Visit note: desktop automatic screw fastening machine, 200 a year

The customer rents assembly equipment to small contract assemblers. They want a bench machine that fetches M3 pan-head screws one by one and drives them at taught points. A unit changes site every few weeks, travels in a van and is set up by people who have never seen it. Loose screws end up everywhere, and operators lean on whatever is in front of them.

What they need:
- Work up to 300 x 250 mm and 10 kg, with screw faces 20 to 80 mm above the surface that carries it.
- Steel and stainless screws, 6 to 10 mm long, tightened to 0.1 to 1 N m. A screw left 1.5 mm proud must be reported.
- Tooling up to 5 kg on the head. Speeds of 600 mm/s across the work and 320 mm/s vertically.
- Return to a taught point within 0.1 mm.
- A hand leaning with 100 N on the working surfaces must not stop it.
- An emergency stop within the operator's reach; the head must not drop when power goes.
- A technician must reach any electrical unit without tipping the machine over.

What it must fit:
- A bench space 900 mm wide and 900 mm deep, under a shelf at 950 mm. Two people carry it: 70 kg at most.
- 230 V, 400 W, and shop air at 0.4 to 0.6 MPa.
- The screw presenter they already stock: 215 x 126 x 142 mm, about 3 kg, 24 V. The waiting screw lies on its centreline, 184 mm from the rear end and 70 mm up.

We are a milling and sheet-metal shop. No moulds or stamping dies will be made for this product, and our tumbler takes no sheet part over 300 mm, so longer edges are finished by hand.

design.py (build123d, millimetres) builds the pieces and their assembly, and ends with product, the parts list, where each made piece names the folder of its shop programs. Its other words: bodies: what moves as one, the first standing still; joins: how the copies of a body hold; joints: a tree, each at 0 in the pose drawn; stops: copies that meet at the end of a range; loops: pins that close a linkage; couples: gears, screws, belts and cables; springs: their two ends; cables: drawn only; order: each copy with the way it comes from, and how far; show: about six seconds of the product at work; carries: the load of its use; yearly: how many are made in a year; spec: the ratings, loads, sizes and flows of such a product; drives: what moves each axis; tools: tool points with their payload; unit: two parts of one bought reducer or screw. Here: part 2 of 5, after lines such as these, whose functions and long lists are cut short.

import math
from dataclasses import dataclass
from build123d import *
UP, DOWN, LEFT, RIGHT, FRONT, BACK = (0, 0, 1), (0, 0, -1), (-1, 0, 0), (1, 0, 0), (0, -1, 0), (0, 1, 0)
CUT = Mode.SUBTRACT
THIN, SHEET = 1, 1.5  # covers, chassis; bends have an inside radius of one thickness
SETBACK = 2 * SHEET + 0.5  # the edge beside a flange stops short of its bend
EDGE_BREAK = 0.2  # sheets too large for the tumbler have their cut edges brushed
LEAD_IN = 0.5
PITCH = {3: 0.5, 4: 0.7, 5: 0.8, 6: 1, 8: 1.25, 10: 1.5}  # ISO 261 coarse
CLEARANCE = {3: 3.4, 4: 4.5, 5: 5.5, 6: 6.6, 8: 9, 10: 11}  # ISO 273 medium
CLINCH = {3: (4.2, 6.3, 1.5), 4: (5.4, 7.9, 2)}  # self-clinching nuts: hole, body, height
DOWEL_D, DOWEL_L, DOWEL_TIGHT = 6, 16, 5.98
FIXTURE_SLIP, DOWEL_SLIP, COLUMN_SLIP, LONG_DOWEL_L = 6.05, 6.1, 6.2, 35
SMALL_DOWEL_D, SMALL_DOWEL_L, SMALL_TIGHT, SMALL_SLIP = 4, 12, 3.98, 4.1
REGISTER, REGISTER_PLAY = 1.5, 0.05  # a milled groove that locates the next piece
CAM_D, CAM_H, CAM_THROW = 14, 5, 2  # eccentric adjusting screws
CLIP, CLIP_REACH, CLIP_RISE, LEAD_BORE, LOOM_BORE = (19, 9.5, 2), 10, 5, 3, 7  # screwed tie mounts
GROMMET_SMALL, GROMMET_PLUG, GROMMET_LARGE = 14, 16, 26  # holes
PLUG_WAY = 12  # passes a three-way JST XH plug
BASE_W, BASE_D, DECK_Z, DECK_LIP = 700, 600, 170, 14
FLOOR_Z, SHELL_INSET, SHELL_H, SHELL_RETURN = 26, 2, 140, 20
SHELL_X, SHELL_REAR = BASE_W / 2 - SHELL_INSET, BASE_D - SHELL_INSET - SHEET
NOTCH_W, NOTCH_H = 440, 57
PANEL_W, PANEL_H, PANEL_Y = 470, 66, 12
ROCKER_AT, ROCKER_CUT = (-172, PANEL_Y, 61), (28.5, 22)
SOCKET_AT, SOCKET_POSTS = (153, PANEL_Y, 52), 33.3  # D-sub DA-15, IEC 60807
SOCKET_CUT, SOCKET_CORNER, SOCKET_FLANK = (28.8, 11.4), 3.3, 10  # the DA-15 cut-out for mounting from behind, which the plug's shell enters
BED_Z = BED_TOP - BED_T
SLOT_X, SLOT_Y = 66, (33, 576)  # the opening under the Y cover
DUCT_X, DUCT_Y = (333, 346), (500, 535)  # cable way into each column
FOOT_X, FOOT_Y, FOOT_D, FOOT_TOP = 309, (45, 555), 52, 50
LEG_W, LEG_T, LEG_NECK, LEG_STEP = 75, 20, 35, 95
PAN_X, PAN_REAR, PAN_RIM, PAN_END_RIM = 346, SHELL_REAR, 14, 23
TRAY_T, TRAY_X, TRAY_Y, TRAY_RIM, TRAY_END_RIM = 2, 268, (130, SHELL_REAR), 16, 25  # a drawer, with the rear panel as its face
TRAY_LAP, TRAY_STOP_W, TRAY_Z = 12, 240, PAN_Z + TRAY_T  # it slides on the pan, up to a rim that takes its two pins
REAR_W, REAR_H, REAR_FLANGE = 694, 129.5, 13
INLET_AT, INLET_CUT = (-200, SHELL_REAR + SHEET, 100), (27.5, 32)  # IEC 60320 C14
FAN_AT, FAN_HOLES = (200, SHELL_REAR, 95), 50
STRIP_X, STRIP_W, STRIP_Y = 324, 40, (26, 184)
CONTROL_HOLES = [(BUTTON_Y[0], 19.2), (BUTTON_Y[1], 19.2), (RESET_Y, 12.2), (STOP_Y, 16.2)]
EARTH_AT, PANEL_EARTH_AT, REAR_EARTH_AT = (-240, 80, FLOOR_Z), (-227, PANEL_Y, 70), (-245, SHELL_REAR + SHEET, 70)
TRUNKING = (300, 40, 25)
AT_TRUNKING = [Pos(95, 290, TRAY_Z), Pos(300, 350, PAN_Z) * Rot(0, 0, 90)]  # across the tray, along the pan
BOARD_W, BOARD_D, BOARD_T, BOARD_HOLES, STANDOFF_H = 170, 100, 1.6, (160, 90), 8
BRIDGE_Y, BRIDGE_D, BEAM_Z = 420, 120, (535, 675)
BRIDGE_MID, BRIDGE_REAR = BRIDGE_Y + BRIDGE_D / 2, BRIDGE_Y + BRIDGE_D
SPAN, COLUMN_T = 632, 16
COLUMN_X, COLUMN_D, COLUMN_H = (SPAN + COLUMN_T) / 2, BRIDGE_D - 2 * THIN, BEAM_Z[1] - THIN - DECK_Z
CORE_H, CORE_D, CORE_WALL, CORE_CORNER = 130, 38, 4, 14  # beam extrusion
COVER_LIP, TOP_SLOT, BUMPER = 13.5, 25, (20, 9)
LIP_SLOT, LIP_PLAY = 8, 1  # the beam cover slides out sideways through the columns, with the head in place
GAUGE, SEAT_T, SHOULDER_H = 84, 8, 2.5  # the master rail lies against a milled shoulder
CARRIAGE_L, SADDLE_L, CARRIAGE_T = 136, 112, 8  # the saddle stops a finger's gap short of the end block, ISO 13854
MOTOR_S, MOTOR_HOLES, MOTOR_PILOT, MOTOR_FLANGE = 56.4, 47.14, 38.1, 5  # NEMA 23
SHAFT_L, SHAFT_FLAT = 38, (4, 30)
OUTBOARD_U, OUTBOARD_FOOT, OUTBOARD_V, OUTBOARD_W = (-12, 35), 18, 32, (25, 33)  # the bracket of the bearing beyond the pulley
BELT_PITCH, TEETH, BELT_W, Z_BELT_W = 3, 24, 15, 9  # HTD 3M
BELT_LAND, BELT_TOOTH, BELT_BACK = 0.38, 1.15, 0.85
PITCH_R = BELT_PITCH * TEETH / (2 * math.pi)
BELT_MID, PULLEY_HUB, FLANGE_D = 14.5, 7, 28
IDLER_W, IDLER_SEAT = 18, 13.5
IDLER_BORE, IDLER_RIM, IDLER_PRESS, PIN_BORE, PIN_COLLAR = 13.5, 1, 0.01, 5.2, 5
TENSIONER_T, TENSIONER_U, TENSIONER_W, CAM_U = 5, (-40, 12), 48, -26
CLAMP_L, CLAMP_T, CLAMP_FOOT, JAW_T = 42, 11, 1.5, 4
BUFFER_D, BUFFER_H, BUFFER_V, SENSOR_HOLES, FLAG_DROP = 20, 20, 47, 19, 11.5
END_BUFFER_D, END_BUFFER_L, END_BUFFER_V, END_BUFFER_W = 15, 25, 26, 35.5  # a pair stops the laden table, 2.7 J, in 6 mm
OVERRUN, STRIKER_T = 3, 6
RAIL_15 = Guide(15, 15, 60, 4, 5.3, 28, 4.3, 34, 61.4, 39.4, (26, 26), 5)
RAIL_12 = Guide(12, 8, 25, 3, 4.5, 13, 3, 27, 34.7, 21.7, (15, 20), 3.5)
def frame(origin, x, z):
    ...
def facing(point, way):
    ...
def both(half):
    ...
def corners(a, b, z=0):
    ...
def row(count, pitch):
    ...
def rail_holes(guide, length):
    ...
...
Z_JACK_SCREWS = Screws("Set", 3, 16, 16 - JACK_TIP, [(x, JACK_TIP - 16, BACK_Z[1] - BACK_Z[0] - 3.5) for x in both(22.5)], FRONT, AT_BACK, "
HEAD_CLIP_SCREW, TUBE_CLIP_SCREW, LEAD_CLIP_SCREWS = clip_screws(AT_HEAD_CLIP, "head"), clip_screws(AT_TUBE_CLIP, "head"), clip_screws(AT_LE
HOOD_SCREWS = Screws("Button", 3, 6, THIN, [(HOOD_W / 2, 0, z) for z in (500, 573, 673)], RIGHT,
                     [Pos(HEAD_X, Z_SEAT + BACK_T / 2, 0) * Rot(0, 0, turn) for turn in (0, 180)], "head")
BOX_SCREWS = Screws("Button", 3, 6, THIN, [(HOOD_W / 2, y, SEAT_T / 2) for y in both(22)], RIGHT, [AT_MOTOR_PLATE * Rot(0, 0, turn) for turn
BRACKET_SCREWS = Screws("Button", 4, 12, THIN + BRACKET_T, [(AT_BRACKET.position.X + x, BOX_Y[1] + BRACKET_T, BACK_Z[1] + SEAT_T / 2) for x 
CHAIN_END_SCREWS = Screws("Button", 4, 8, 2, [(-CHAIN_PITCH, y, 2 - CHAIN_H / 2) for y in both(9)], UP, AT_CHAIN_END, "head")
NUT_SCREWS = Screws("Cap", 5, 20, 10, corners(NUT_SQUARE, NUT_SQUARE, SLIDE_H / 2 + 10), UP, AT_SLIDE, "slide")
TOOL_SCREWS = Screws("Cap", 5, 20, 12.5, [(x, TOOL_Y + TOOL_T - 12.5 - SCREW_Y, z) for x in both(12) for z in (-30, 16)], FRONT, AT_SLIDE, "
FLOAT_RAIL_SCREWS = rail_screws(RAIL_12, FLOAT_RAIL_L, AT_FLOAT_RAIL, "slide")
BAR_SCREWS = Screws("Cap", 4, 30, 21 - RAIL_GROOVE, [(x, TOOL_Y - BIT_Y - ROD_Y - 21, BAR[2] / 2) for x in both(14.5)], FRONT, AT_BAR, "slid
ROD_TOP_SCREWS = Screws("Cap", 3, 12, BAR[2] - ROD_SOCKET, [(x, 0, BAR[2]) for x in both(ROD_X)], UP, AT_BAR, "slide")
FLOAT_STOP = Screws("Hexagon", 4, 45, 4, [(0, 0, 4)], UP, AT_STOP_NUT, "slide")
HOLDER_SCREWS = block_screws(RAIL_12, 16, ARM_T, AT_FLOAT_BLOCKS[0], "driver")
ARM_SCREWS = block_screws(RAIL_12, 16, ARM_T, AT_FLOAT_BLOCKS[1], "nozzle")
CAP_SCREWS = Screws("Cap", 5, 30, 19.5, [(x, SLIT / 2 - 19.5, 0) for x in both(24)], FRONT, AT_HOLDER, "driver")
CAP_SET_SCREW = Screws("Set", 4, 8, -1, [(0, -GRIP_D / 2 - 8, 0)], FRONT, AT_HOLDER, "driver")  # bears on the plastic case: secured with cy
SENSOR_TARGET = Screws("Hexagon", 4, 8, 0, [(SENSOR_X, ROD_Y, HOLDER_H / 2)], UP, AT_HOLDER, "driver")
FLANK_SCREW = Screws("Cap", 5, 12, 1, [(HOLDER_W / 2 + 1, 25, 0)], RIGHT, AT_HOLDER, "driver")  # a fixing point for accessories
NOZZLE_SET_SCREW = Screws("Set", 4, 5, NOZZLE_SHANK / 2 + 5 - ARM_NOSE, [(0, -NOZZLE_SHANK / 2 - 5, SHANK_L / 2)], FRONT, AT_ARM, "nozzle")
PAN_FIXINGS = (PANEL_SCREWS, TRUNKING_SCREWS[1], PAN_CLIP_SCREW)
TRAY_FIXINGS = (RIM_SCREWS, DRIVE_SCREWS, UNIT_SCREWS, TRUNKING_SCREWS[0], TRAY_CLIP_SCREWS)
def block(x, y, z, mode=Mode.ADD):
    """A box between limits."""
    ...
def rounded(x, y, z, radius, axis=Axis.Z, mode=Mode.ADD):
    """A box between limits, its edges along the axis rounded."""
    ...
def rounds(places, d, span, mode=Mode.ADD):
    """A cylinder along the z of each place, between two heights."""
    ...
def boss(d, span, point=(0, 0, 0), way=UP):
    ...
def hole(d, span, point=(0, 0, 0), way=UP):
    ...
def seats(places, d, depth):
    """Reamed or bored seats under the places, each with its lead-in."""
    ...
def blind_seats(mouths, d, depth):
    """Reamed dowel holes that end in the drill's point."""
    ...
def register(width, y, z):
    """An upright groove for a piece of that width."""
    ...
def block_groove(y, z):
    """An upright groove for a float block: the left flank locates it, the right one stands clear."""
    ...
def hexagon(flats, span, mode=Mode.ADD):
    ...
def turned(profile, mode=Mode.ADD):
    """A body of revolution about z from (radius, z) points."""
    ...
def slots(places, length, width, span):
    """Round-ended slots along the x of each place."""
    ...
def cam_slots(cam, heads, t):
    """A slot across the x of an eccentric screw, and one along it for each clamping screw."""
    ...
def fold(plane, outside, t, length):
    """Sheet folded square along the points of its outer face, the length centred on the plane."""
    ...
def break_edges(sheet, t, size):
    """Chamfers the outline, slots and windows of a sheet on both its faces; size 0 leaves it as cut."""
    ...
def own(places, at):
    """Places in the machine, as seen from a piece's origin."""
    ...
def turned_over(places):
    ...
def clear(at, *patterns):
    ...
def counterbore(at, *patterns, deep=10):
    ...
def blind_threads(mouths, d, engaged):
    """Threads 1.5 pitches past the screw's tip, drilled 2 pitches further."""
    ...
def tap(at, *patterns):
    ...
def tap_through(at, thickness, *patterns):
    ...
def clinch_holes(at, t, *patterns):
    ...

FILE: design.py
def make_pan(edge_break=EDGE_BREAK):
    front, through = PANEL_Y + SHEET, (0, SHEET)
    with BuildPart() as pan:
        block(both(PAN_X - SETBACK), (front + SETBACK, PAN_REAR - 2 * SHEET), through)
        fold(Plane.YZ, [(front, PAN_END_RIM), (front, 0), (TRAY_Y[0] / 2, 0)], SHEET, PANEL_W)
        fold(Plane.XZ.offset(-BASE_D / 2), [(-PAN_X, PAN_RIM), (-PAN_X, 0), (PAN_X, 0), (PAN_X, PAN_RIM)], SHEET, FOOT_Y[1] - FOOT_Y[0] - LEG_T - 10)
        block(both(TRAY_X - TRAY_LAP), (TRAY_Y[0] - SETBACK, BASE_D), through, CUT)  # the tray closes this opening
        fold(Plane.YZ, [(TRAY_Y[0] / 2, 0), (TRAY_Y[0], 0), (TRAY_Y[0], PAN_END_RIM)], SHEET, TRAY_STOP_W)
        slots(own(AT_TRAY_PINS, AT_FLOOR), 14, CLEARANCE[4], (TRAY_T, TRAY_T + SHEET))
        for side in (-1, 1):  # ears that close the floor beside the recess
            block((side * (PANEL_W / 2 + 2 * SHEET), side * (PAN_X - SETBACK)), (SHELL_INSET + 2 * SHEET, 2 * front), through)
        block((SOCKET_AT[0] - 22, SOCKET_AT[0] + 22), (front, front + SHEET), (PAN_RIM, PAN_END_RIM), CUT)  # room for the pendant's socket
        slots([Pos(x + dx, 62, 0) * Rot(0, 0, 90) for x in (-60, 210) for dx in row(8, 10)], 40, 4, through)  # air inlets
        clear(AT_FLOOR, PAN_SCREWS)
        rounds(AT_FEET, CLEARANCE[10], through, CUT)
        clinch_holes(AT_FLOOR, SHEET, *PAN_FIXINGS)
        hole(4, through, (*EARTH_AT[:2], 0))
        break_edges(pan, SHEET, edge_break)
    return pan.part


def make_tray(edge_break=EDGE_BREAK):
    (front, rear), middle = TRAY_Y, sum(TRAY_Y) / 2
    with BuildPart() as tray:
        fold(Plane.XZ.offset(-middle), [(-TRAY_X, TRAY_RIM), (-TRAY_X, 0), (TRAY_X, 0), (TRAY_X, TRAY_RIM)], TRAY_T, rear - front - 5 * TRAY_T)
        fold(Plane.YZ, [(front, TRAY_END_RIM), (front, 0), (middle, 0)], TRAY_T, TRAY_STOP_W)
        fold(Plane.YZ, [(middle, 0), (rear, 0), (rear, TRAY_END_RIM)], TRAY_T, PANEL_W)
        clear(AT_TRAY, SUPPLY_SCREWS, DRIVER_SUPPLY_SCREWS)
        clinch_holes(AT_TRAY, TRAY_T, *TRAY_FIXINGS)
        clinch_holes(AT_TRAY, STANDOFF_H, BOARD_SCREWS)
        rounds(own(AT_STUDS[4:] + AT_TRAY_PINS, AT_TRAY), 4, (0, TRAY_T), CUT)
        break_edges(tray, TRAY_T, edge_break)
    return tray.part


def panel_window(centre, size, radius):
    x, z = centre[0], centre[2] - FLOOR_Z
    rounded((x - size[0] / 2, x + size[0] / 2), (0, SHEET), (z - size[1] / 2, z + size[1] / 2), radius, Axis.Y, CUT)


def make_front_panel(edge_break=EDGE_BREAK):
    with BuildPart() as panel:
        block(both(PANEL_W / 2), (0, SHEET), (0, PANEL_H - SETBACK))
        fold(Plane.YZ, [(SHEET, 0), (SHEET, PANEL_H), (SHELL_INSET + SHEET + 0.5 - PANEL_Y, PANEL_H)], SHEET, NOTCH_W - 4)
        panel_window(ROCKER_AT, ROCKER_CUT, 0.5)
        with BuildSketch(Plane(AT_PANEL.inverse() * AT_SOCKET)):
            Trapezoid(*(size - 2 * SOCKET_CORNER for size in SOCKET_CUT), 90 - SOCKET_FLANK, rotation=180)
            offset(amount=SOCKET_CORNER)
        extrude(amount=-SHEET, mode=CUT)
        rounds(own([AT_SOCKET * Pos(x, 0, 0) for x in both(SOCKET_POSTS / 2)], AT_PANEL), 3.2, (-SHEET, 0), CUT)
        rounds(own(AT_STUDS[1:2], AT_PANEL), 4, (0, SHEET), CUT)  # earth stud, behind the shell
        clear(AT_PANEL, PANEL_SCREWS)
        break_edges(panel, SHEET, edge_break)
    return panel.part


def make_rear_panel(edge_break=EDGE_BREAK):
    through = (0, SHEET)
    fan = AT_REAR.inverse() * frame(FAN_AT, RIGHT, BACK)
    with BuildPart() as panel:
        rounded(both(REAR_W / 2), through, (0, REAR_H - SETBACK), 2, Axis.Y)
        fold(Plane.YZ, [(SHEET, 0), (SHEET, REAR_H), (SHEET - REAR_FLANGE, REAR_H)], SHEET, 2 * (SHELL_X - SHELL_RETURN - 2))
        panel_window(INLET_AT, INLET_CUT, 1)
        for offset, length in zip(row(7, 7), (34, 46, 52, 54, 52, 46, 34)):  # the fan's grille
            slots([fan * Pos(0, offset, 0)], length, 4, through)
        rounds(own([AT_AIR_GROMMET], AT_REAR), GROMMET_SMALL, through, CUT)
        rounds(own(AT_STUDS[2:3], AT_REAR), 4, through, CUT)
        clear(AT_REAR, REAR_SCREWS, RIM_SCREWS, FAN_SCREWS)
        clinch_holes(AT_REAR, SHEET, REGULATOR_SCREWS)
        break_edges(panel, SHEET, edge_break)
    return panel.part


def make_button_plate(edge_break=EDGE_BREAK):
    with BuildPart() as plate:
        rounded(both(STRIP_W / 2), (0, STRIP_Y[1] - STRIP_Y[0]), (0, THIN), 2)
        for y, d in CONTROL_HOLES:
            hole(d, (0, THIN), (0, y - STRIP_Y[0], 0))
        clear(AT_STRIP, STRIP_SCREWS)
        break_edges(plate, THIN, edge_break)
    return plate.part


def make_shelf_support():
    (w, d, h), (tail_w, tail_l, tail_t) = SUPPORT, SUPPORT_TAIL
    with BuildPart() as support:
        block(both(w / 2), both(d / 2), (0, h))
        block(both(tail_w / 2), (0, d / 2 + tail_l), (0, h))
        fillet(support.edges().filter_by(Axis.Z).group_by(Axis.Y)[1].sort_by(Axis.X)[1:3], 9)
        block(both(w), (d / 2, d), (tail_t, h), CUT)
        rounded(both(w / 2 - SUPPORT_RIM), both(d / 2 - SUPPORT_RIM / 2), (0, h), 10, mode=CUT)
        tap(AT_SUPPORT, SHELF_SCREWS)
        cam_slots(AT_SUPPORT.inverse() * AT_SHELF_CAM * Rot(0, 0, 90), own(SUPPORT_SCREWS.seats, AT_SUPPORT), tail_t)
    return support.part


def make_shelf():
    w, d, h = SHELF
    with BuildPart() as shelf:
        block(both(w / 2), both(d / 2), (0, h))
        counterbore(AT_SHELF, SHELF_SCREWS)
        tap_through(AT_SHELF, h, STOP_SCREWS, FEEDER_CLAMP_SCREWS)
    return shelf.part


def make_shelf_clamp():  # the rear one pushes the presenter to the front stops, the left one locks its steel housing against the right stops
    with BuildPart() as clamp:
        block(both(FEEDER_CLAMP_L / 2), both(STOP_WALL / 2), (0, STOP_H))
        counterbore(AT_FEEDER_CLAMPS[0], FEEDER_CLAMP_SCREWS)
        tap_through(AT_FEEDER_CLAMPS[0], STOP_WALL, FEEDER_SET_SCREWS[0])
    return clamp.part


def make_corner_stop():
    with BuildPart() as stop:
        block((0, STOP_L), (0, STOP_L), (0, STOP_H))
        block((STOP_WALL, STOP_L), (STOP_WALL, STOP_L), (0, STOP_H), CUT)
        hole(8, (0, STOP_H), (STOP_WALL + 2, STOP_WALL + 2, 0))  # relief for the presenter's corner
        counterbore(AT_STOPS[0], STOP_SCREWS)
    return stop.part


# ---- Belt stages

def stage_holes(k):
    """What a belt stage needs in the wall that carries it."""
    stage = BELT_STAGES[k]
    tap_through(stage.at, SEAT_T, RAIL_SCREWS[k], MOTOR_SCREWS[k], SENSOR_SCREWS[k], TENSIONER_SCREWS[k], OUTBOARD_SCREWS[k])
    rounds(own([AT_BELT_CAMS[k]], stage.at), 6, (-SEAT_T, 0), CUT)
    rounds(own([stage.sensor], stage.at), PLUG_WAY, (-SEAT_T, 0), CUT)
    seats(turned_over(own([stage.motor], stage.at)), MOTOR_PILOT + 0.1, SEAT_T)


def rail_seat(half, stock):
    """(v, w) corners of the rails' seat and its shoulder; stock is left for the mill."""
    return [(half, SHOULDER_H + stock), (SHOULDER_V - stock, SHOULDER_H + stock), (SHOULDER_V - stock, stock), (-half, stock)]


def y_bed_section(stock=0):
    v, top = Y_BED_W / 2, BED_Z - Y_SEAT
    return [(-v, -SEAT_T), (v, -SEAT_T), (v, top), (SLOT_X, top), *rail_seat(SLOT_X, stock), (-SLOT_X, top), (-v, top)]


def make_y_bed():
    with BuildPart() as bed:
        with BuildSketch(Plane.YZ.offset(Y_BED_U[0])):
            Polygon(*y_bed_section(), align=None)
        extrude(amount=Y_BED_U[1] - Y_BED_U[0])
        stage_holes(0)
        tap(Y.at, Y_BED_SCREWS)
        blind_seats(turned_over(own(Y_BED_DOWELS, Y.at)), DOWEL_SLIP, DOWEL_L / 2 + 2)
    return bed.part


def core_section(stock=0):
    return [(-CORE_H / 2, -CORE_D), (CORE_H / 2, -CORE_D), *rail_seat(CORE_H / 2, stock)]


def core_hollow():
    """(v, w) corners of the beam's hollow, between its four screw ports."""
    a, b = CORE_H / 2 - CORE_CORNER, CORE_H / 2 - CORE_WALL
    half = [(a, CORE_WALL - CORE_D), (a, CORE_CORNER - CORE_D), (b, CORE_CORNER - CORE_D), (b, -CORE_CORNER), (a, -CORE_CORNER), (a, -SEAT_T)]
    return half + [(-v, w) for v, w in half[::-1]]


def make_beam_core():
    u, rear = X.motor.position.X, (-CORE_D, CORE_WALL - CORE_D)
    with BuildPart() as core:
        with BuildSketch(Plane.YZ):
            Polygon(*core_section(), align=None)
            Polygon(*core_hollow(), align=None, mode=CUT)
            with Locations(*CORE_PORTS):
                Circle((6 - PITCH[6]) / 2, mode=CUT)
        extrude(amount=SPAN / 2, both=True)
        stage_holes(1)
        rounded((u - 30, u + 30), both(30), rear, 5.5, mode=CUT)  # the motor passes through the rear wall
        rounds(own([X.sensor], X.at), GROMMET_PLUG, rear, CUT)
        tap(X.at, CORE_SCREWS)
        blind_seats(own(CORE_DOWELS, X.at), SMALL_TIGHT, SMALL_DOWEL_L / 2 + 1)
    return core.part


def strikers(stage):
    """Lugs at both ends of a carriage, which meet the end buffers."""
    for end in (-1, 1):
        for v in both(END_BUFFER_V):
            block((end * (stage.length / 2 - STRIKER_T), end * stage.length / 2), (v - END_BUFFER_D / 2, v + END_BUFFER_D / 2),
                  (RAIL_15.top, END_BUFFER_W + END_BUFFER_D / 2))


def make_saddle():
    with BuildPart() as saddle:
        block(both(SADDLE_L / 2), both(RISER_X + RISER[0] / 2), (RAIL_15.top, RAIL_15.top + CARRIAGE_T))
        strikers(Y)
        clear(Y.carriage, BLOCK_SCREWS[0])
        counterbore(Y.carriage, CLAMP_SCREWS[0])
        tap_through(Y.carriage, CARRIAGE_T, TABLE_SCREWS)
        tap(Y.carriage, FLAG_SCREWS[0])
        seats(own(TABLE_DOWELS, Y.carriage), DOWEL_TIGHT, CARRIAGE_T)
        seats(turned_over(own(CLAMP_DOWELS[:1], Y.carriage)), SMALL_SLIP, CARRIAGE_T)
    return saddle.part


def make_carriage():
    low, high, face = PAD_V[0] - PAD_H / 2, PAD_V[1] + PAD_H / 2, X_SEAT - Z_SEAT - BACK_T
    with BuildPart() as carriage:
        block(both(CARRIAGE_L / 2), (low, high), (RAIL_15.top, face))
        block(both(CARRIAGE_L), (low + PAD_H, high - PAD_H), (RAIL_15.top + CARRIAGE_T, face), CUT)  # the beam cover runs through
        rounded(both(EAR_GAP / 2), (high - PAD_H - 10, high + 20), (0, face), 9, mode=CUT)  # room for the Z motor
        rounded((32, CARRIAGE_L), both(OUTBOARD_V / 2 + 1.5), (0, face), 9, mode=CUT)  # room for the pulley bracket
        strikers(X)
        seats(turned_over(own(CLAMP_DOWELS[1:], X.carriage)), SMALL_SLIP, CARRIAGE_T)
        counterbore(X.carriage, BLOCK_SCREWS[1], CLAMP_SCREWS[1])
        tap(X.carriage, HEAD_SCREWS, FLAG_SCREWS[1])
        seats(own(HEAD_DOWELS, X.carriage), DOWEL_TIGHT, face - RAIL_15.top)
        rounds(own(AT_LOCKS[1:], X.carriage), LOCK_D, (-LOCK_L, 0), CUT)
        rounds(own(AT_LOCKS[1:], X.carriage), 13, (0, 10), CUT)  # sinks the locking pin's hexagon
    return carriage.part


def make_belt_clamp():
    with BuildPart() as clamp:
        block(both(CLAMP_L / 2), (0, CLAMP_T), (CLAMP_FOOT, RAIL_15.top))
        tap(AT_CLAMPS[0], CLAMP_SCREWS[0])
        tap_through(AT_CLAMPS[0], CLAMP_T, JAW_SCREWS[0])
        blind_seats(own(CLAMP_DOWELS[:1], AT_CLAMPS[0]), SMALL_TIGHT, SMALL_DOWEL_L / 2 + 1)
    return clamp.part


def make_pulley_bracket():
    with BuildPart() as bracket:
        block(OUTBOARD_U, both(OUTBOARD_V / 2), OUTBOARD_W)
        block((OUTBOARD_U[1] - OUTBOARD_FOOT, OUTBOARD_U[1]), both(OUTBOARD_V / 2), (0, OUTBOARD_W[0]))
        hole(IDLER_BORE, OUTBOARD_W)
        seats([facing((0, 0, OUTBOARD_W[0]), DOWN)], B688[1], B688[2] + 1)  # the outer ring floats both ways
        counterbore(AT_OUTBOARDS[0], OUTBOARD_SCREWS[0])
    return bracket.part


def make_tensioner():
    with BuildPart() as foot:
        rounded(TENSIONER_U, both(TENSIONER_W / 2), (0, TENSIONER_T), 3)
        cam_slots(Pos(CAM_U, 0, 0), own(TENSIONER_SCREWS[0].seats, Y.idler), TENSIONER_T)
        tap_through(Y.idler, TENSIONER_T, IDLER_SCREWS[0])
    return foot.part


def idler_pin_profile():
    """(radius, z) of the outside: a collar under the inner rings, and their journal, 0.1 short so that the washer clamps them."""
    collar, r = PIN_COLLAR, B688[0] / 2
    top = collar + 2 * B688[2] - 0.1
    return [(5, 0), (5, collar), (r, collar), (r, top - 0.3), (r - 0.3, top)]


def make_idler_pin():
    profile = idler_pin_profile()
    with BuildPart() as pin:
        turned([(0, 0), *profile, (0, profile[-1][1])])
        hole(PIN_BORE, (0, profile[-1][1]))
    return pin.part


def flag(k, drop, knee, reach):
    """An angle whose blade runs through the home sensor's fork, so far below its screws."""
    side = FLAG_SIDES[k]
    with BuildPart() as angle:
        fold(Plane.XY, [(0, side * 20), (0, -side * THIN / 2), (-knee, -side * THIN / 2)], THIN, 9)
        block((-knee, 5 - knee), both(THIN / 2), (-drop - 4.5, 0))
        block((-reach, 5 - knee), both(THIN / 2), (-drop - 4.5, 2 - drop))
        clear(AT_FLAGS[k], FLAG_SCREWS[k])
    return angle.part


def make_y_flag():
    return flag(0, FLAG_DROP, 14, 26)


def make_home_flag():
    return flag(1, FLAG_DROP, 9, 15)


def make_z_flag():
    return flag(2, 0, 9, 15)


# ---- Table

def make_y_cover(edge_break=EDGE_BREAK):
    x, y, top = Y_COVER_W / 2, Y_COVER_L / 2, Y_COVER_H
    with BuildPart() as cover:
        fold(Plane.YZ, [(-y, 0.5), (-y, top), (y, top), (y, 0.5)], THIN, Y_COVER_W - 5 * THIN)
        fold(Plane.XZ, [(-x, top - Y_COVER_LIP), (-x, top), (x, top), (x, top - Y_COVER_LIP)], THIN, Y_COVER_L - 5 * THIN)
        clear(AT_Y_COVER, Y_COVER_SCREWS)
        rounds(own(AT_LOCK_HOLES[:1], AT_Y_COVER), LOCK_HOLE, (-LOCK_L - LOCK_STROKE, -LOCK_L), CUT)
        break_edges(cover, THIN, edge_break)
    return cover.part


def make_end_block():
    w, d, h = END_BLOCK
    with BuildPart() as bar:
        block(both(w / 2), both(d / 2), (0, h))
        block(both(SPINE[0] / 2 + 1), both(d), (SPINE_Z, h), CUT)
        counterbore(AT_END_BLOCKS[0], END_BLOCK_SCREWS, SPINE_SCREWS)
        tap_through(AT_END_BLOCKS[0], d, Y_COVER_SCREWS)
        rounds(own(AT_Y_BUFFERS[:2], AT_END_BLOCKS[0]), 5, (-d, 0), CUT)
    return bar.part


def make_cover_spine():
    w, d, h = SPINE
    with BuildPart() as spine:
        block(both(w / 2), both(d / 2), (0, h))
        tap_through(AT_SPINE, h, SPINE_SCREWS)
        rounds(own(AT_BELT_CAMS[:1], AT_SPINE), 6.5, (0, 50), CUT)  # for the key that sets the belt's tension
    return spine.part


def make_riser():
    w, d, h = RISER
    with BuildPart() as riser:
        block(both(w / 2), both(d / 2), (0, h))
        clear(AT_RISERS[0], TABLE_SCREWS)
        rounds(own(TABLE_DOWELS[:1], AT_RISERS[0]), CLEARANCE[DOWEL_D], (0, h), CUT)
        rounds(own(AT_LOCKS[:1], AT_RISERS[1]), LOCK_D, (-LOCK_L, 0), CUT)  # used on the right only
    return riser.part


def make_table():
    w, d, h = TABLE
    with BuildPart() as table:
        rounded(both(w / 2), both(d / 2), (0, h), 2)
        with Locations((0, 0, h)), GridLocations(40, 40, 4, 3):  # M5 grid for other fixtures
            Hole(2.5)
        counterbore(AT_TABLE, TABLE_SCREWS)
        tap_through(AT_TABLE, h, FIXTURE_SCREWS)
        seats(own(FIXTURE_DOWELS, AT_TABLE), DOWEL_TIGHT, h)
        seats(turned_over(own([at * Pos(0, 0, RISER[2]) for at in TABLE_DOWELS], AT_TABLE)), DOWEL_SLIP, h)
    return table.part


def make_fixture():
    w, d, h = FIXTURE
    with BuildPart() as fixture:
        rounded(both(w / 2), both(d / 2), (0, h), 2)
        for x in both(NEST_X):
            rounded((x - NEST[0] / 2, x + NEST[0] / 2), both(NEST[1] / 2), (h - NEST[2], h), 3.5, mode=CUT)
        counterbore(AT_FIXTURE, FIXTURE_SCREWS)
        locating, clocking = turned_over(own(FIXTURE_DOWELS, AT_FIXTURE))  # a hole and a slot
        seats([locating], FIXTURE_SLIP, DOWEL_L / 2 + 2)
        slots([clocking * Rot(0, 0, 90)], 10, FIXTURE_SLIP, (-DOWEL_L / 2 - 2, 0))
        rounds(own(AT_NEST_PINS, AT_FIXTURE), 4, (-DOWEL_L / 2, 0), CUT)
    return fixture.part


# ---- Bridge

def make_column():
    at, way = AT_COLUMNS[1], X.at.position.Z - DECK_Z
    with BuildPart() as column:
        block(both(COLUMN_T / 2), both(COLUMN_D / 2), (0, COLUMN_H))
        rounded(both(COLUMN_T), (CHAIN_Y - BRIDGE_MID - 13, CHAIN_Y - BRIDGE_MID + 12), (way - 60, way + 30), 9, Axis.X, CUT)  # cable way
        clear(at, CORE_SCREWS)
        tap(at, COLUMN_SCREWS, COLUMN_COVER_SCREWS, TOP_COVER_SCREWS)
        blind_seats([place * Pos(0, 0, -THIN) for place in turned_over(own(COLUMN_DOWELS[2:], at))], COLUMN_SLIP, DOWEL_L / 2 + 2)
        inner = own(CORE_DOWELS[:2], at)  # either face may lie toward the beam
        seats(turned_over(inner) + [place * Pos(0, 0, COLUMN_T) for place in inner], SMALL_SLIP, COLUMN_T)
        rounds(own(AT_X_BUFFERS[2:], at), 5, (-COLUMN_T, 0), CUT)
        lips = [frame((0, -BRIDGE_D / 2, z - LIP_PLAY + LIP_SLOT / 2 - DECK_Z), BACK, RIGHT) for z in (BEAM_Z[0], BEAM_Z[1] - THIN)]
        slots(lips, 2 * COVER_LIP + LIP_SLOT, LIP_SLOT, both(COLUMN_T))
    return column.part


def make_column_cover(edge_break=EDGE_BREAK):
    inner, outer, y, h = -COLUMN_T / 2, BASE_W / 2 - COLUMN_X, BRIDGE_D / 2, COLUMN_H - 1.5
    lip = BEAM_Z[0] - DECK_Z
    with BuildPart() as cover:
        fold(Plane.XY.offset(h / 2), [(inner, -y), (outer, -y), (outer, y), (inner, y)], THIN, h)
        for side in (-1, 1):  # the beam cover's lip passes, whichever column it covers
            block((inner, outer), (side * y, side * (y - COVER_LIP)), (lip - LIP_PLAY, lip + THIN + LIP_PLAY), CUT)
        clear(AT_COLUMNS[1], COLUMN_COVER_SCREWS)
        clinch_holes(AT_COLUMNS[1], THIN, BEAM_COVER_SCREWS, REAR_COVER_SCREWS)
        break_edges(cover, THIN, edge_break)
    return cover.part

def make_beam_cover(edge_break=EDGE_BREAK):
    h, lip = BEAM_Z[1] - BEAM_Z[0], COVER_LIP - THIN
    with BuildPart() as cover:
        fold(Plane.YZ, [(lip, 0), (-THIN, 0), (-THIN, h), (lip, h)], THIN, BASE_W)
        clear(AT_BEAM_COVER, BEAM_COVER_SCREWS)
        rounds(own(AT_LOCK_HOLES[1:], AT_BEAM_COVER), LOCK_HOLE, (-LOCK_L - LOCK_STROKE, -LOCK_L), CUT)
        break_edges(cover, THIN, edge_break)
    return cover.part


def make_beam_top_cover(edge_break=EDGE_BREAK):
    h, rear = BEAM_Z[1] - BEAM_Z[0], BRIDGE_D + THIN
    with BuildPart() as cover:
        fold(Plane.YZ, [(COVER_LIP, h), (rear, h), (rear, 2.5 * THIN)], THIN, BASE_W)
        block(both(SPAN / 2), (0, TOP_SLOT + 3 * THIN), (0, h), CUT)  # the carriage's slot
        fold(Plane.YZ, [(TOP_SLOT, h - 8), (TOP_SLOT, h), (BRIDGE_D / 2, h)], THIN, SPAN - 3)
        fold(Plane.YZ, [(rear, h / 2), (rear, 0), (X_SEAT + CORE_D + 1 - BRIDGE_Y, 0)], THIN, SPAN - 3)
        clear(AT_BEAM_COVER, REAR_COVER_SCREWS, TOP_COVER_SCREWS)
        clinch_holes(AT_BEAM_COVER, THIN, CHAIN_RUN_SCREWS)
        rounds(own([AT_LARGE_GROMMET], AT_BEAM_COVER), GROMMET_LARGE, (0, THIN), CUT)
        break_edges(cover, THIN, edge_break)
    return cover.part


# ---- Head

def make_back_plate():
    mid, z = Z_MID + 10 - BACK_Z[0], (0, BACK_Z[1] - BACK_Z[0])
    with BuildPart() as plate:
        block(both(BACK_W / 2), (0, BACK_T), z)
        block(both((GAUGE - RAIL_12.width) / 2), (-REGISTER, 0), z)  # two lands: the rails lie against them, the screw's housings between them
        register(HOUSING_W, (-REGISTER, 0), z)
        rounded(both(BACK_WINDOW[0] / 2), (0, BACK_T), (mid - BACK_WINDOW[1] / 2, mid + BACK_WINDOW[1] / 2), 10, Axis.Y, CUT)
        counterbore(AT_BACK, HEAD_SCREWS, UPPER_SCREWS, LOWER_SCREWS)
        tap_through(AT_BACK, BACK_T, RAIL_SCREWS[2], SENSOR_SCREWS[2], Z_JACK_SCREWS, HEAD_CLIP_SCREW)
        tap(AT_BACK, MOTOR_PLATE_SCREWS, HOOD_SCREWS)
        rounds(own(AT_Z_BUFFERS, AT_BACK), 6, (-BACK_T, 0), CUT)
        rounds(own([Z.sensor], AT_BACK), PLUG_WAY, (-BACK_T, 0), CUT)
        rounds(own([AT_HEAD_HOLE], AT_BACK), GROMMET_PLUG, (-BACK_T, 0), CUT)  # leads of brake and float sensor
        seats(turned_over(own(HEAD_DOWELS, AT_BACK)), DOWEL_SLIP, BACK_T)
    return plate.part


def make_upper_housing():
    with BuildPart() as housing:
        block(both(HOUSING_W / 2), (-UPPER_NOSE, Z_SEAT - SCREW_Y), (0, UPPER_H - NIP))
        hole(24, (0, UPPER_H))
        seats([Pos(0, 0, UPPER_H - NIP)], B7001[1], 2 * B7001[2] - NIP)
        tap(AT_UPPER, UPPER_SCREWS, RETAINER_SCREWS)
    return housing.part


def make_lower_housing():
    with BuildPart() as housing:
        block(both(HOUSING_W / 2), (-LOWER_NOSE, Z_SEAT - SCREW_Y), (0, LOWER_H))
        hole(22, (0, LOWER_H))
        seats([facing((0, 0, 0), DOWN)], B6000[1], B6000[2] + 1)  # the outer ring floats both ways
        tap(AT_LOWER, LOWER_SCREWS)
        tap_through(AT_LOWER, LOWER_H, BRAKE_SCREWS)
    return housing.part


def make_bearing_retainer():
    w, d, t = RETAINER
    with BuildPart() as retainer:
        rounded(both(w / 2), both(d / 2), (0, t), 4)
        hole(24, (0, t))
        clear(AT_RETAINER, RETAINER_SCREWS)
    return retainer.part


def make_z_slide():
    front, face, z = TOOL_Y + TOOL_T - SCREW_Y, Z_SEAT - RAIL_12.top - SCREW_Y, both(SLIDE_H / 2)
    with BuildPart() as slide:
        block(both(HOUSING_W / 2), (front - REGISTER, SLIDE_REAR), z)
        register(TOOL_W, (front - REGISTER, front), z)
        block(both(SLIDE_W / 2), (face - WING_T, face), z)
        hole(20, z)
        seats([Pos(0, 0, SLIDE_H / 2)], NUT_D, NUT_BODY + 1)
        counterbore(AT_SLIDE, BLOCK_SCREWS[2], deep=3)
        tap(AT_SLIDE, NUT_SCREWS, TOOL_SCREWS, FLAG_SCREWS[2])
    return slide.part


def make_motor_plate():
    y = AT_MOTOR_PLATE.position.Y
    with BuildPart() as plate:
        rounded(both(BACK_W / 2), (MOTOR_PLATE_Y[0] - y, MOTOR_PLATE_Y[1] - y), (0, SEAT_T), 3)
        seats([facing((0, 0, 0), DOWN)], MOTOR_PILOT + 0.1, SEAT_T)
        slots([Pos(at.position) * Rot(0, 0, 90) for at in own(MOTOR_PLATE_SCREWS.seats, AT_MOTOR_PLATE)], 8.5, CLEARANCE[5], (-SEAT_T, 0))  # belt tension
        tap_through(AT_MOTOR_PLATE, SEAT_T, MOTOR_SCREWS[2])
        tap(AT_MOTOR_PLATE, BOX_SCREWS, BRACKET_SCREWS)
    return plate.part


def make_hood(edge_break=EDGE_BREAK):
    x, d, h = HOOD_W / 2, HOOD_Y[1] - HOOD_Y[0], HOOD_Z[1] - HOOD_Z[0]
    wall = h - 2.5 * THIN
    with BuildPart() as hood:
        fold(Plane.XY.offset(wall / 2), [(-x, d), (-x, 0), (x, 0), (x, d)], THIN, wall)
        fold(Plane.YZ, [(0, 0), (0, h), (d, h)], THIN, HOOD_W - 5 * THIN)
        rounded(both(HOOD_NOTCH[0] / 2), (0, THIN), (-10, HOOD_NOTCH[1]), 1, Axis.Y, CUT)
        clear(AT_HOOD, HOOD_SCREWS)
        break_edges(hood, THIN, edge_break)
    return hood.part


def make_motor_cover():
    x, d, h = HOOD_W / 2, BOX_Y[0] - BOX_Y[1], HOOD_Z[1] - BOX_Z
    wall = h - 2.5 * THIN
    with BuildPart() as cover:
        fold(Plane.XY.offset(wall / 2), [(-x, d), (-x, 0), (x, 0), (x, d)], THIN, wall)
        fold(Plane.YZ, [(0, 0), (0, h), (d, h)], THIN, HOOD_W - 5 * THIN)
        clear(AT_BOX, BOX_SCREWS, BRACKET_SCREWS)
        rounds(own(AT_BOX_SOCKETS, AT_BOX), BOX_SOCKET_HOLE, (-THIN, 0), CUT)
        clinch_holes(AT_BOX, THIN, TUBE_CLIP_SCREW)
    return cover.part


def make_chain_bracket():
    edge = HOOD_W / 2 - BRACKET_X
    with BuildPart() as bracket:
        fold(Plane.YZ, [(0, -BRACKET_H), (0, 0), (BRACKET_D, 0)], BRACKET_T, BRACKET_W)
        block((0, edge), (0, BRACKET_T), (-BRACKET_H / 2, -4 * BRACKET_T))
        block((BRACKET_W / 2 + BRACKET_T, edge), (0, BRACKET_T), (-BRACKET_H / 2, CHAIN_H))  # a cheek before the chain's end
        clear(AT_BRACKET, BRACKET_SCREWS)
        clinch_holes(AT_BRACKET, BRACKET_T, CHAIN_END_SCREWS)
    return bracket.part


# ---- Tool

def make_tool_plate():
    y = (-RAIL_GROOVE, TOOL_T)
    with BuildPart() as plate:
        block(both(TOOL_W / 2), y, (0, TOOL_Z[1] - TOOL_Z[0]))
        for side in (-1, 1):
            rounded((side * TONGUE[0] / 2, side * TOOL_W), y, (-20, TONGUE[1]), 6, Axis.Y, CUT)
        rounded(both((RAIL_12.width + REGISTER_PLAY) / 2), (-RAIL_GROOVE, 0), (-20, FLOAT_RAIL_L + 6), 5.5, Axis.Y, CUT)
        counterbore(AT_TOOL_PLATE, TOOL_SCREWS)
        tap(AT_TOOL_PLATE, FLOAT_RAIL_SCREWS, BAR_SCREWS, LEAD_CLIP_SCREWS)
    return plate.part


def make_spring_bar():
    w, d, h = BAR
    rear = TOOL_Y - BIT_Y - ROD_Y
    with BuildPart() as bar:
        block(both(w / 2), (rear - d, rear), (0, h))
        register(TOOL_W, (rear - RAIL_GROOVE, rear), (0, h))
        counterbore(AT_BAR, BAR_SCREWS)
        clear(AT_BAR, ROD_TOP_SCREWS)
        seats([facing((x, 0, 0), DOWN) for x in both(ROD_X)], ROD_D + 0.1, ROD_SOCKET)
        tap_through(AT_BAR, h, FLOAT_STOP)
        rounds(own([AT_FLOAT_SENSOR], AT_BAR), CLEARANCE[5], (-h, 0), CUT)
    return bar.part


def make_driver_holder():
    z = both(HOLDER_H / 2)
    with BuildPart() as holder:
        block(both(HOLDER_W / 2), (SLIT / 2, FLOAT_FACE + REGISTER), z)
        block_groove((FLOAT_FACE, FLOAT_FACE + REGISTER), z)
        hole(GRIP_D, z)
        for x in both(ROD_X):
            hole(ROD_D + ROD_PLAY, z, (x, ROD_Y, 0))
        hole(POCKET_D, (0, POCKET_H), (ROD_X, ROD_Y, z[0]))
        counterbore(AT_HOLDER, HOLDER_SCREWS, deep=FLOAT_FACE)
        tap(AT_HOLDER, CAP_SCREWS, SENSOR_TARGET, FLANK_SCREW)
    return holder.part


def make_driver_cap():
    z = both(HOLDER_H / 2)
    with BuildPart() as cap:
        block(both(HOLDER_W / 2), (-CAP_D, -SLIT / 2), z)
        fillet(cap.edges().filter_by(Axis.Z).group_by(Axis.Y)[0], 2)
        hole(GRIP_D, z)
        counterbore(AT_HOLDER, CAP_SCREWS)
        tap_through(AT_HOLDER, CAP_D / 2, CAP_SET_SCREW)
    return cap.part


def make_nozzle_arm():
    stem, head, top, (low, high) = ARM_W / 2, ARM_HEAD_W / 2, ARM_Z[1] - ARM_Z[0], [z - ARM_Z[0] for z in LUG_Z]
    flank = [(stem, 0), (stem, ARM_FLARE[0]), (head, ARM_FLARE[1]), (head, top)]
    lug = [(head, low), (LUG_X, low), (LUG_X, high), (head, high)]
    cheeks = (FLOAT_FACE, FLOAT_FACE + REGISTER)
    with BuildPart() as arm:
        with BuildSketch(Plane.XZ.offset(-FLOAT_FACE)) as upright:
            Polygon(*flank[:3], *lug, flank[3], *[(-x, z) for x, z in flank[::-1]], align=None)
            fillet([v for v in upright.vertices() if round(v.Y) in (ARM_FLARE[0], low, high) and v.X < LUG_X - 1], 3.5)
        extrude(amount=ARM_T)
        block(both(head), cheeks, (ARM_FLARE[1], top))
        block_groove(cheeks, (0, top))
        block(both(stem), (-ARM_NOSE, FLOAT_FACE), (0, ARM_FOOT))
        hole(NOZZLE_BORE + 0.5, (0, ARM_FOOT))
        seats([facing((0, 0, 0), DOWN)], NOZZLE_SHANK, ARM_FOOT - SEAL_LIP)
        hole(ROD_D + ROD_PLAY, (0, top), (ROD_X, ROD_Y, 0))
        hole(POCKET_D, (-POCKET_H, 0), (ROD_X, ROD_Y, high))
        clear(AT_ARM, ARM_SCREWS)
        tap_through(AT_ARM, ARM_NOSE, NOZZLE_SET_SCREW)
    return arm.part


def make_bit_seal():
    with BuildPart() as seal:
        boss(SEAL_D, (0, SEAL_T))
        seats([Pos(0, 0, SEAL_T)], SEAL_BORE, SEAL_T)
    return seal.part


def nozzle_profile():
    """(radius, z) of the outside, from the tip up."""
    tip, body, shank = NOZZLE_TIP / 2, NOZZLE_D / 2, NOZZLE_SHANK / 2 - 0.015
    return [(tip, -NOZZLE_L), (tip, -NOZZLE_BODY - 3), (body, -NOZZLE_BODY), (body, 0), (shank, 0), (shank, SHANK_L - LEAD_IN), (shank - LEAD_IN, SHANK_L)]


def make_nozzle():
    with BuildPart() as nozzle:
        turned([(0, -NOZZLE_L), *nozzle_profile(), (0, SHANK_L)])
        hole(NOZZLE_BORE, (-NOZZLE_L, SHANK_L))
        seats([facing((0, 0, -NOZZLE_L), DOWN)], *HEAD_SOCKET)
        for side in (-1, 1):
            block((side * NOZZLE_FLATS / 2, side * NOZZLE_D), both(NOZZLE_D), (-NOZZLE_L, 0), CUT)
        hole(5, (0, NOZZLE_D), (0, 0, PORT_Z), LEFT)  # M5 vacuum port
    return nozzle.part


def guide_rod(length):
    with BuildPart() as rod:
        boss(ROD_D, (0, length))
        chamfer(rod.edges().filter_by(GeomType.CIRCLE), 0.3)
        blind_threads([facing((0, 0, 0), DOWN), Pos(0, 0, length)], 3, 6)
    return rod.part


def make_short_rod():
    return guide_rod(ROD_LENGTHS[0])


def make_long_rod():
    return guide_rod(ROD_LENGTHS[1])


def coil(wire, outer, fitted_length, **_):
    with BuildPart() as spring:
        boss(outer, (0, fitted_length))
        hole(outer - 2 * wire, (0, fitted_length))
    return spring.part


def make_driver_spring():
    return coil(**DRIVER_SPRING)


def make_nozzle_spring():
    return coil(**NOZZLE_SPRING)


# ---- Standard parts

def make_screw(kind, d, length):
    with BuildPart() as screw:
        boss(d, (-length, 0))
        if kind == "Cap":
            head, key = {3: (5.5, 2.5), 4: (7, 3), 5: (8.5, 4), 6: (10, 5), 8: (13, 6)}[d]
            boss(head, (0, d))
            hexagon(key, (0.45 * d, d), CUT)
        elif kind in ("Button", "Panel"):
            turned([(0, 0), (0.95 * d, 0), (0.95 * d, 0.08 * d), (0.8 * d, 0.3 * d), (0.5 * d, 0.55 * d), (0, 0.55 * d)])
            hexagon({3: 2, 4: 2.5, 5: 3}[d], (0.2 * d, d), CUT)
        elif kind == "Hexagon":
            hexagon(1.75 * d, (0, 0.7 * d))
        else:
            hexagon(d / 2, (-d / 2, 0), CUT)
    return screw.part


def make_nut(d, flats, height):
    with BuildPart() as nut:
        hexagon(flats, (0, height))
        hole(d, (0, height))
    return nut.part


def make_ring(bore, outside, height):
    with BuildPart() as ring:
        boss(outside, (0, height))
        if bore:
            hole(bore, (0, height))
    return ring.part


def make_clinch_nut(d):
    shank, body, height = CLINCH[d]
    with BuildPart() as nut:
        boss(body, (0, height))
        boss(shank, (-0.9, 0))
        hole(d, (-1, height))
    return nut.part


def make_inner_ring(bore, outside, width):
    return make_ring(bore, bore + 0.32 * (outside - bore), width)


def make_outer_ring(bore, outside, width):
    with BuildPart() as ring:
        boss(outside, (0, width))
        hole(bore + 0.32 * (outside - bore) + 0.1, (0, width))
        for span in ((0, 0.3), (width - 0.3, width)):  # the seals lie below the faces
            hole(outside - 0.3 * (outside - bore), span)
    return ring.part


def make_grommet(d, sheet, lip=2.5, wall=2):
    with BuildPart() as grommet:
        boss(d + 5, (-2, 0))
        boss(d, (0, sheet))
        boss(d + 2 * lip, (sheet, sheet + 2))
        hole(d - 2 * wall, (-2, sheet + 2))
    return grommet.part


def make_cam_screw():
    with BuildPart() as cam:
        boss(6, (-SEAT_T, 0))
        boss(CAM_D, (0, CAM_H), (0, CAM_THROW, 0))
        hexagon(5, (1, CAM_H), CUT)
    return cam.part


def make_gland():
    with BuildPart() as gland:
        boss(16, (-8, 22))
        hexagon(19, (0, 4))
        hexagon(19, (7, 18))
        hole(8.5, (-8, 22))
    return gland.part


def make_foot():
    r = FOOT_D / 2
    with BuildPart() as foot:
        with BuildSketch(Plane.XZ):
            with BuildLine():
                Polyline((8, 12), (0, 12), (0, 2), (r, 2), (r, 5))
                RadiusArc((r, 5), (8, 12), -30)
            make_face()
        revolve()
        hexagon(14, (12, 16))
        boss(10, (16, FOOT_TOP))
    return foot.part


# ---- Guides and drives

def rail_bar(guide, length, play, mode):
    w, h = guide.width / 2 + play, guide.height
    half = [(w, -play), (w, 0.45 * h), (w - h / 8, 0.58 * h), (w - h / 8, 0.68 * h), (w, 0.8 * h), (w, h + play)]
    with BuildSketch(Plane.YZ) as section:
        Polygon(*half, *[(-v, z) for v, z in half[::-1]], align=None)
    extrude(section.sketch, amount=length / 2, both=True, mode=mode)


def make_rail(guide, length):
    with BuildPart() as rail:
        rail_bar(guide, length, 0, Mode.ADD)
        with Locations(*[(u, 0, guide.height) for u in rail_holes(guide, length)]):
            CounterBoreHole(guide.screw / 2 + 0.25, guide.width / 4, guide.sink)
    return rail.part


def make_rail_block(guide):
    with BuildPart() as runner:
        block(both(guide.steel_l / 2), both(guide.block_w / 2), (guide.gap, guide.top))
        block(both(guide.block_l / 2), both(guide.block_w / 2 - 0.5), (guide.gap, guide.top - 0.6))  # end caps and wipers
        rail_bar(guide, guide.block_l, 0.05, CUT)
        rounds([Pos(p) for p in corners(*guide.holes, guide.top)], guide.screw, (-guide.deep, 0), CUT)
    return runner.part


def motor_body(span):
    rounded(both(MOTOR_S / 2), both(MOTOR_S / 2), span, 4)
    for x, y, _ in corners(MOTOR_HOLES + 10, MOTOR_HOLES + 10):  # room for the screws' heads
        rounded((x - 10, x + 10), (y - 10, y + 10), span, 5, mode=CUT)


def make_motor(length):
    with BuildPart() as motor:
        motor_body((-length, -MOTOR_FLANGE))
        rounded(both(MOTOR_S / 2), both(MOTOR_S / 2), (-MOTOR_FLANGE, 0), 4)
        boss(MOTOR_PILOT, (0, 1.6))
        block(both(8), (-MOTOR_S / 2 - 1.5, 0), (3 - length, 13 - length))  # lead socket
        hole(8.1, (8 - length, 2))
        hole(30, (14 - length, -8))
        rounds([Pos(p) for p in corners(MOTOR_HOLES, MOTOR_HOLES)], 5.1, (-MOTOR_FLANGE, 0), CUT)
    return motor.part


def make_rotor(length):
    with BuildPart() as rotor:
        boss(8, (8.2 - length, SHAFT_L - B688[2]))
        boss(B688[0] - 0.02, (0, SHAFT_L))  # takes its bearing with retaining compound
        boss(29.5, (14.1 - length, -8.1))
        block((3.5, 5), both(4), SHAFT_FLAT, CUT)
    return rotor.part


def toothed(span):
    r = PITCH_R - BELT_LAND
    with BuildSketch(Plane.XY.offset(span[0])) as wheel:
        Circle(r)
        with PolarLocations(r - 0.3, TEETH):
            Circle(1, mode=CUT)
    extrude(wheel.sketch, amount=span[1] - span[0])


def make_idler():
    with BuildPart() as idler:
        toothed((0, IDLER_W))
        boss(FLANGE_D, (0, IDLER_RIM))
        boss(FLANGE_D, (IDLER_W - IDLER_RIM, IDLER_W))
        hole(IDLER_BORE, (0, IDLER_W))
        seats([Pos(0, 0, IDLER_W)], B688[1] - IDLER_PRESS, IDLER_SEAT)
    return idler.part


def make_pulley(width):
    top = PULLEY_HUB + width + 4
    with BuildPart() as pulley:
        toothed((PULLEY_HUB, top))
        boss(18, (0, PULLEY_HUB))
        boss(FLANGE_D, (PULLEY_HUB, PULLEY_HUB + 1))
        boss(FLANGE_D, (top - 1, top))
        hole(8, (0, top))
        for side in (RIGHT, BACK):
            hole(4, (0, 10), (0, 0, PULLEY_HUB / 2), side)
    return pulley.part


def make_belt(centres, width):
    """Round pulleys at the origin and at x = centres."""
    r, run = PITCH_R - BELT_LAND, [k * BELT_PITCH for k in range(round(centres / BELT_PITCH))]
    wrap = [360 * k / TEETH for k in range(TEETH // 2)]
    teeth = [(u, 270) for u in run] + [(centres, 270 + a) for a in wrap] + [(centres - u, 90) for u in run] + [(0, 90 + a) for a in wrap]
    tooth = [Vector(r, -0.9), Vector(r - BELT_TOOTH, -0.45), Vector(r - BELT_TOOTH, 0.45), Vector(r, 0.9)]
    inside = Wire.make_polygon([Vector(u, 0, -width / 2) + p.rotate(Axis.Z, turn) for u, turn in teeth for p in tooth])
    with BuildSketch(Plane((centres / 2, 0, -width / 2))) as back:
        SlotCenterToCenter(centres, 2 * (PITCH_R + BELT_BACK))
    with BuildPart() as belt:
        extrude(Face(back.sketch.face().outer_wire(), [inside]), amount=width, dir=UP)
    return belt.part


def make_belt_jaw():
    face = JAW_T - JAW_GRIP
    with BuildPart() as jaw:
        block(both(16.5), (-JAW_GRIP, face), (CLAMP_FOOT, RAIL_15.top - 0.5))
        for u in row(11, BELT_PITCH):
            block((u - 1, u + 1), (face - BELT_TOOTH - 0.1, face), (BELT_MID - 8, BELT_MID + 8), CUT)
        clear(AT_CLAMPS[0], JAW_SCREWS[0])
    return jaw.part


def make_buffer():
    with BuildPart() as buffer:
        boss(BUFFER_D, (0, BUFFER_H))
        boss(6, (-SEAT_T, 0))
        hexagon(5, (BUFFER_H - 4, BUFFER_H), CUT)
    return buffer.part


def make_end_buffer():
    with BuildPart() as buffer:
        boss(END_BUFFER_D, (0, END_BUFFER_L))
        boss(5, (-8, 0))
    return buffer.part


def make_lock_pin():  # drawn with its pin withdrawn
    with BuildPart() as plunger:
        boss(LOCK_D, (-LOCK_L, 0))
        hexagon(10, (0, 8))
        boss(5, (8, 8 + LOCK_STROKE))
        boss(16, (8 + LOCK_STROKE, 20 + LOCK_STROKE))  # knob
    return plunger.part


def make_buffer_spacer():
    with BuildPart() as spacer:
        hexagon(10, (-SPACER_L, 0))
        boss(5, (-SPACER_L - 8, -SPACER_L))
        hole(5, (-10, 0))
    return spacer.part


def make_home_sensor():
    with BuildPart() as sensor:
        block(both(3.5), both(12.5), (0, 3))
        block(both(3.5), both(6.5), (0, 22))
        block(both(4), both(2.5), (12, 22), CUT)
        clear(Y.sensor, SENSOR_SCREWS[0])
    return sensor.part


def make_ball_screw():
    """z = 0 at the shoulder under the fixed bearings."""
    end = THREAD_Z[0] - THREAD_Z[1]
    with BuildPart() as screw:
        turned([(0, end - 32), (2.5, end - 32), (3, end - 31.5), (3, end - 8.5), (4.5, end - 8.5), (5, end - 8), (5, end), (7, end), (8, end + 1),
                (8, 0), (6, 0), (6, 25.5), (5.5, 26), (4, 26), (4, SCREW_END - 0.5), (3.5, SCREW_END), (0, SCREW_END)])
        block((3.5, 5), both(4), (26, SCREW_END), CUT)  # flat for the pulley's set screw
        block((2.5, 4), both(3), (end - 32, end - 12), CUT)  # flat for the brake's hub
    return screw.part


def make_ball_nut():
    with BuildPart() as nut:
        boss(48, (0, 10))
        block(both(24), both(20), (0, 10), Mode.INTERSECT)
        boss(NUT_D - 0.02, (-NUT_BODY, 0))
        hole(16.1, (-NUT_BODY, 10))
        rounds([Pos(p) for p in corners(NUT_SQUARE, NUT_SQUARE)], CLEARANCE[5], (0, 10), CUT)
    return nut.part


def make_brake():
    with BuildPart() as brake:
        boss(46, (-25, 0))
        hole(14.4, (-25, 0))
        hole(32, (-19.2, -15.8))
        rounds([Pos(x, y, 0) for x, y in BRAKE_POINTS], CLEARANCE[3], (-25, 0), CUT)
    return brake.part


def make_brake_disc():
    with BuildPart() as disc:
        boss(14, (-23, -12))
        boss(31, (-19, -16))
        hole(6.02, (-23, -12))
        block((2.51, 4), both(3), (-23, -12))
    return disc.part


# ---- Drag chain

def link_body(x):
    block(x, both(CHAIN_W / 2), both(CHAIN_H / 2))
    block(x, both(CHAIN_W / 2 - 4), both(CHAIN_H / 2 - 2), CUT)


def link_eyes(toward):
    for side in (-1, 1):
        cheek = (side * (CHAIN_W / 2 - 1.9), side * CHAIN_W / 2)
        boss(CHAIN_H, cheek, way=BACK)
        block((0, toward), cheek, both(CHAIN_H / 2))
        hole(6.2, cheek, way=BACK)


def link_pins():
    for side in (-1, 1):
        cheek = (side * (CHAIN_W / 2 - 4), side * (CHAIN_W / 2 - 2.1))
        boss(CHAIN_H, cheek, (CHAIN_PITCH, 0, 0), BACK)
        block((CHAIN_PITCH - 11, CHAIN_PITCH), cheek, both(CHAIN_H / 2))
        boss(6, (cheek[0], side * CHAIN_W / 2), (CHAIN_PITCH, 0, 0), BACK)


def make_chain_link():
    with BuildPart() as link:
        link_body((10.3, CHAIN_PITCH - 10.3))
        link_eyes(11)
        link_pins()
        block((0.7, CHAIN_PITCH - 0.7), both(CHAIN_W / 2 - 4.2), (-CHAIN_H / 2, 2 - CHAIN_H / 2))  # outer lid: the stop when straight
        block((4.3, CHAIN_PITCH - 4.3), both(CHAIN_W / 2 - 4.2), (CHAIN_H / 2 - 2, CHAIN_H / 2))  # inner lid: the stop in the bend
    return link.part


def comb(x):
    """The tongue behind an end bracket's screws, to which the cables are tied."""
    block((x - 20, x - 6), both(TIE[0] / 2), (2 - CHAIN_H / 2, 4 - CHAIN_H / 2))


def make_cable_tie():
    y, low = TIE[0] / 2, 2 - CHAIN_H / 2
    with BuildPart() as tie:
        rounded(both(1.8), both(y + 1), (low - 1, low + TIE[1] + 1), 1, Axis.X)
        block(both(3), (y, y + 5), (-2, 3))
        block(both(3), both(y), (low, low + TIE[1]), CUT)
    return tie.part


def make_cable_clamp(width, near, far):
    with BuildPart() as clamp:
        block(both(width / 2 + 5), (0, 1.5), both(width / 2 + 5))
        block(both(width / 2 + 1.5), (0, far + 1.5), both(4))
        block(both(width / 2), (near, far), both(4), CUT)
    return clamp.part


def make_tie_mount(bore):
    (length, width, t), eye = CLIP, (CLIP_REACH, 0, CLIP_RISE + bore / 2)
    with BuildPart() as mount:
        rounded((-width / 2, length - width / 2), both(width / 2), (0, t), 2)
        block((CLIP_REACH - 3, CLIP_REACH + 3), both(3), (0, CLIP_RISE - 0.2))
        boss(bore + 2, both(1.8), eye, RIGHT)  # its tie
        hole(bore, both(3), eye, RIGHT)
        hole(CLEARANCE[4], (0, t))
    return mount.part


def make_trunking():  # its lid isn't drawn
    length, width, height = TRUNKING
    with BuildPart() as duct:
        block(both(length / 2), both(width / 2), (0, height))
        block(both(length / 2), both(width / 2 - 1.5), (2, height), CUT)
        with Locations((0, 0, height)), GridLocations(20, 1, 15, 1):
            Box(8, width, 2 * (height - 6), mode=CUT)
        clear(AT_TRUNKING[0], TRUNKING_SCREWS[0])
    return duct.part


def make_head_socket():
    with BuildPart() as socket:
        boss(12, (-8, 8.5))
        boss(15, (-THIN - 2, -THIN))
        hole(9, (1, 8.5))
    return socket.part


def make_head_plug():
    mouth, tail = HEAD_PLUG_Z
    with BuildPart() as plug:
        boss(15, (mouth, mouth + 10))  # coupling ring
        boss(12, (mouth, tail))
        hole(12, (mouth, 8.5))
    return plug.part


def make_duct_liner():
    x, y = (DUCT_X[1] - DUCT_X[0]) / 2, (DUCT_Y[1] - DUCT_Y[0]) / 2
    with BuildPart() as liner:
        for lip, z in ((0.8, (0, 0.8)), (0, (-THIN, 0)), (0.8, (-THIN - 0.8, -THIN))):
            rounded(both(x + lip), both(y + lip), z, 4 + lip)
        rounded(both(x - 1), both(y - 1), both(2), 3, mode=CUT)
    return liner.part


def make_chain_run():  # the anchor and the links that never leave the beam, as one solid
    link = make_chain_link()
    with BuildPart() as run:
        link_body((10.3, CHAIN_PITCH - 10.3))
        link_pins()
        block((-8, 11), both(CHAIN_W / 2), (-CHAIN_H / 2, 2 - CHAIN_H / 2))
        comb(0)
        clear(AT_CHAIN_RUN, CHAIN_RUN_SCREWS)
        for k in range(1, CHAIN_LAID):
            add(Pos(k * CHAIN_PITCH, 0, 0) * link)
            for side in (-1, 1):
                boss(7, (side * (CHAIN_W / 2 - 3), side * (CHAIN_W / 2 - 0.5)), (k * CHAIN_PITCH, 0, 0), BACK)
    return run.part


def make_chain_end():
    with BuildPart() as end:
        link_body((10.3 - CHAIN_PITCH, -10.3))
        link_eyes(-11)
        block((-CHAIN_PITCH - 8, -11), both(CHAIN_W / 2), (-CHAIN_H / 2, 2 - CHAIN_H / 2))
        comb(-CHAIN_PITCH)
        clear(AT_CHAIN_END, CHAIN_END_SCREWS)
    return end.part


# ---- Screwdriver: z = 0 at the middle of its clamp

GUARD = [(0, 165, 14), (1, 186, 13.5), (-1, 222, 12.5), (-14, 252, 11), (-34, 278, 9), (-56, 290, 7.5)]  # bend guard: x, z, diameter
SLEEVE_L, COUPLING_L = 12, 34


def make_driver_case():
    r = GRIP_D / 2
    with BuildPart() as case:
        with BuildSketch(Plane.XZ):
            with BuildLine():
                Polyline((r, 55), (r, -14), (0, -14), (0, 160), (9, 160), (10, 155), (15, 154))
                Spline((15, 154), (18.5, 148), (19, 130), (20, 100), (18, 75), (r, 55), tangents=((1, -0.3), (0, -1)))
            make_face()
        revolve()
        rounded(both(6.5), (-25, -14), (56, 120), 2, Axis.Y, CUT)  # the lever's recess
        block((15, 25), (-9, -1), (139, 152), CUT)
    return case.part


def make_driver_lever():
    with BuildPart() as lever:
        with BuildSketch(Plane.YZ):
            Polygon((-14, 57), (-14, 119), (-22, 119), (-25, 95), (-23, 57), align=None)
        extrude(amount=5.5, both=True)
        boss(5, both(7.5), (0, -22.6, 95), RIGHT)
    return lever.part


def make_driver_switch():
    with BuildPart() as switch:
        block((15, 21), (-9, -1), (139, 152))
    return switch.part


def make_driver_nose():
    with BuildPart() as nose:
        turned([(0, -14), (0, -51), (10, -51), (11.5, -49), (11.5, -22), (14, -19), (14, -14)])
        with Locations((0, 0, -37)), PolarLocations(12, 16):  # flutes of the torque nut
            Cylinder(1.1, 22, mode=CUT)
        hole(8.1, (-51, -20))
        hole(14, (-36.1, -29.9))
    return nose.part
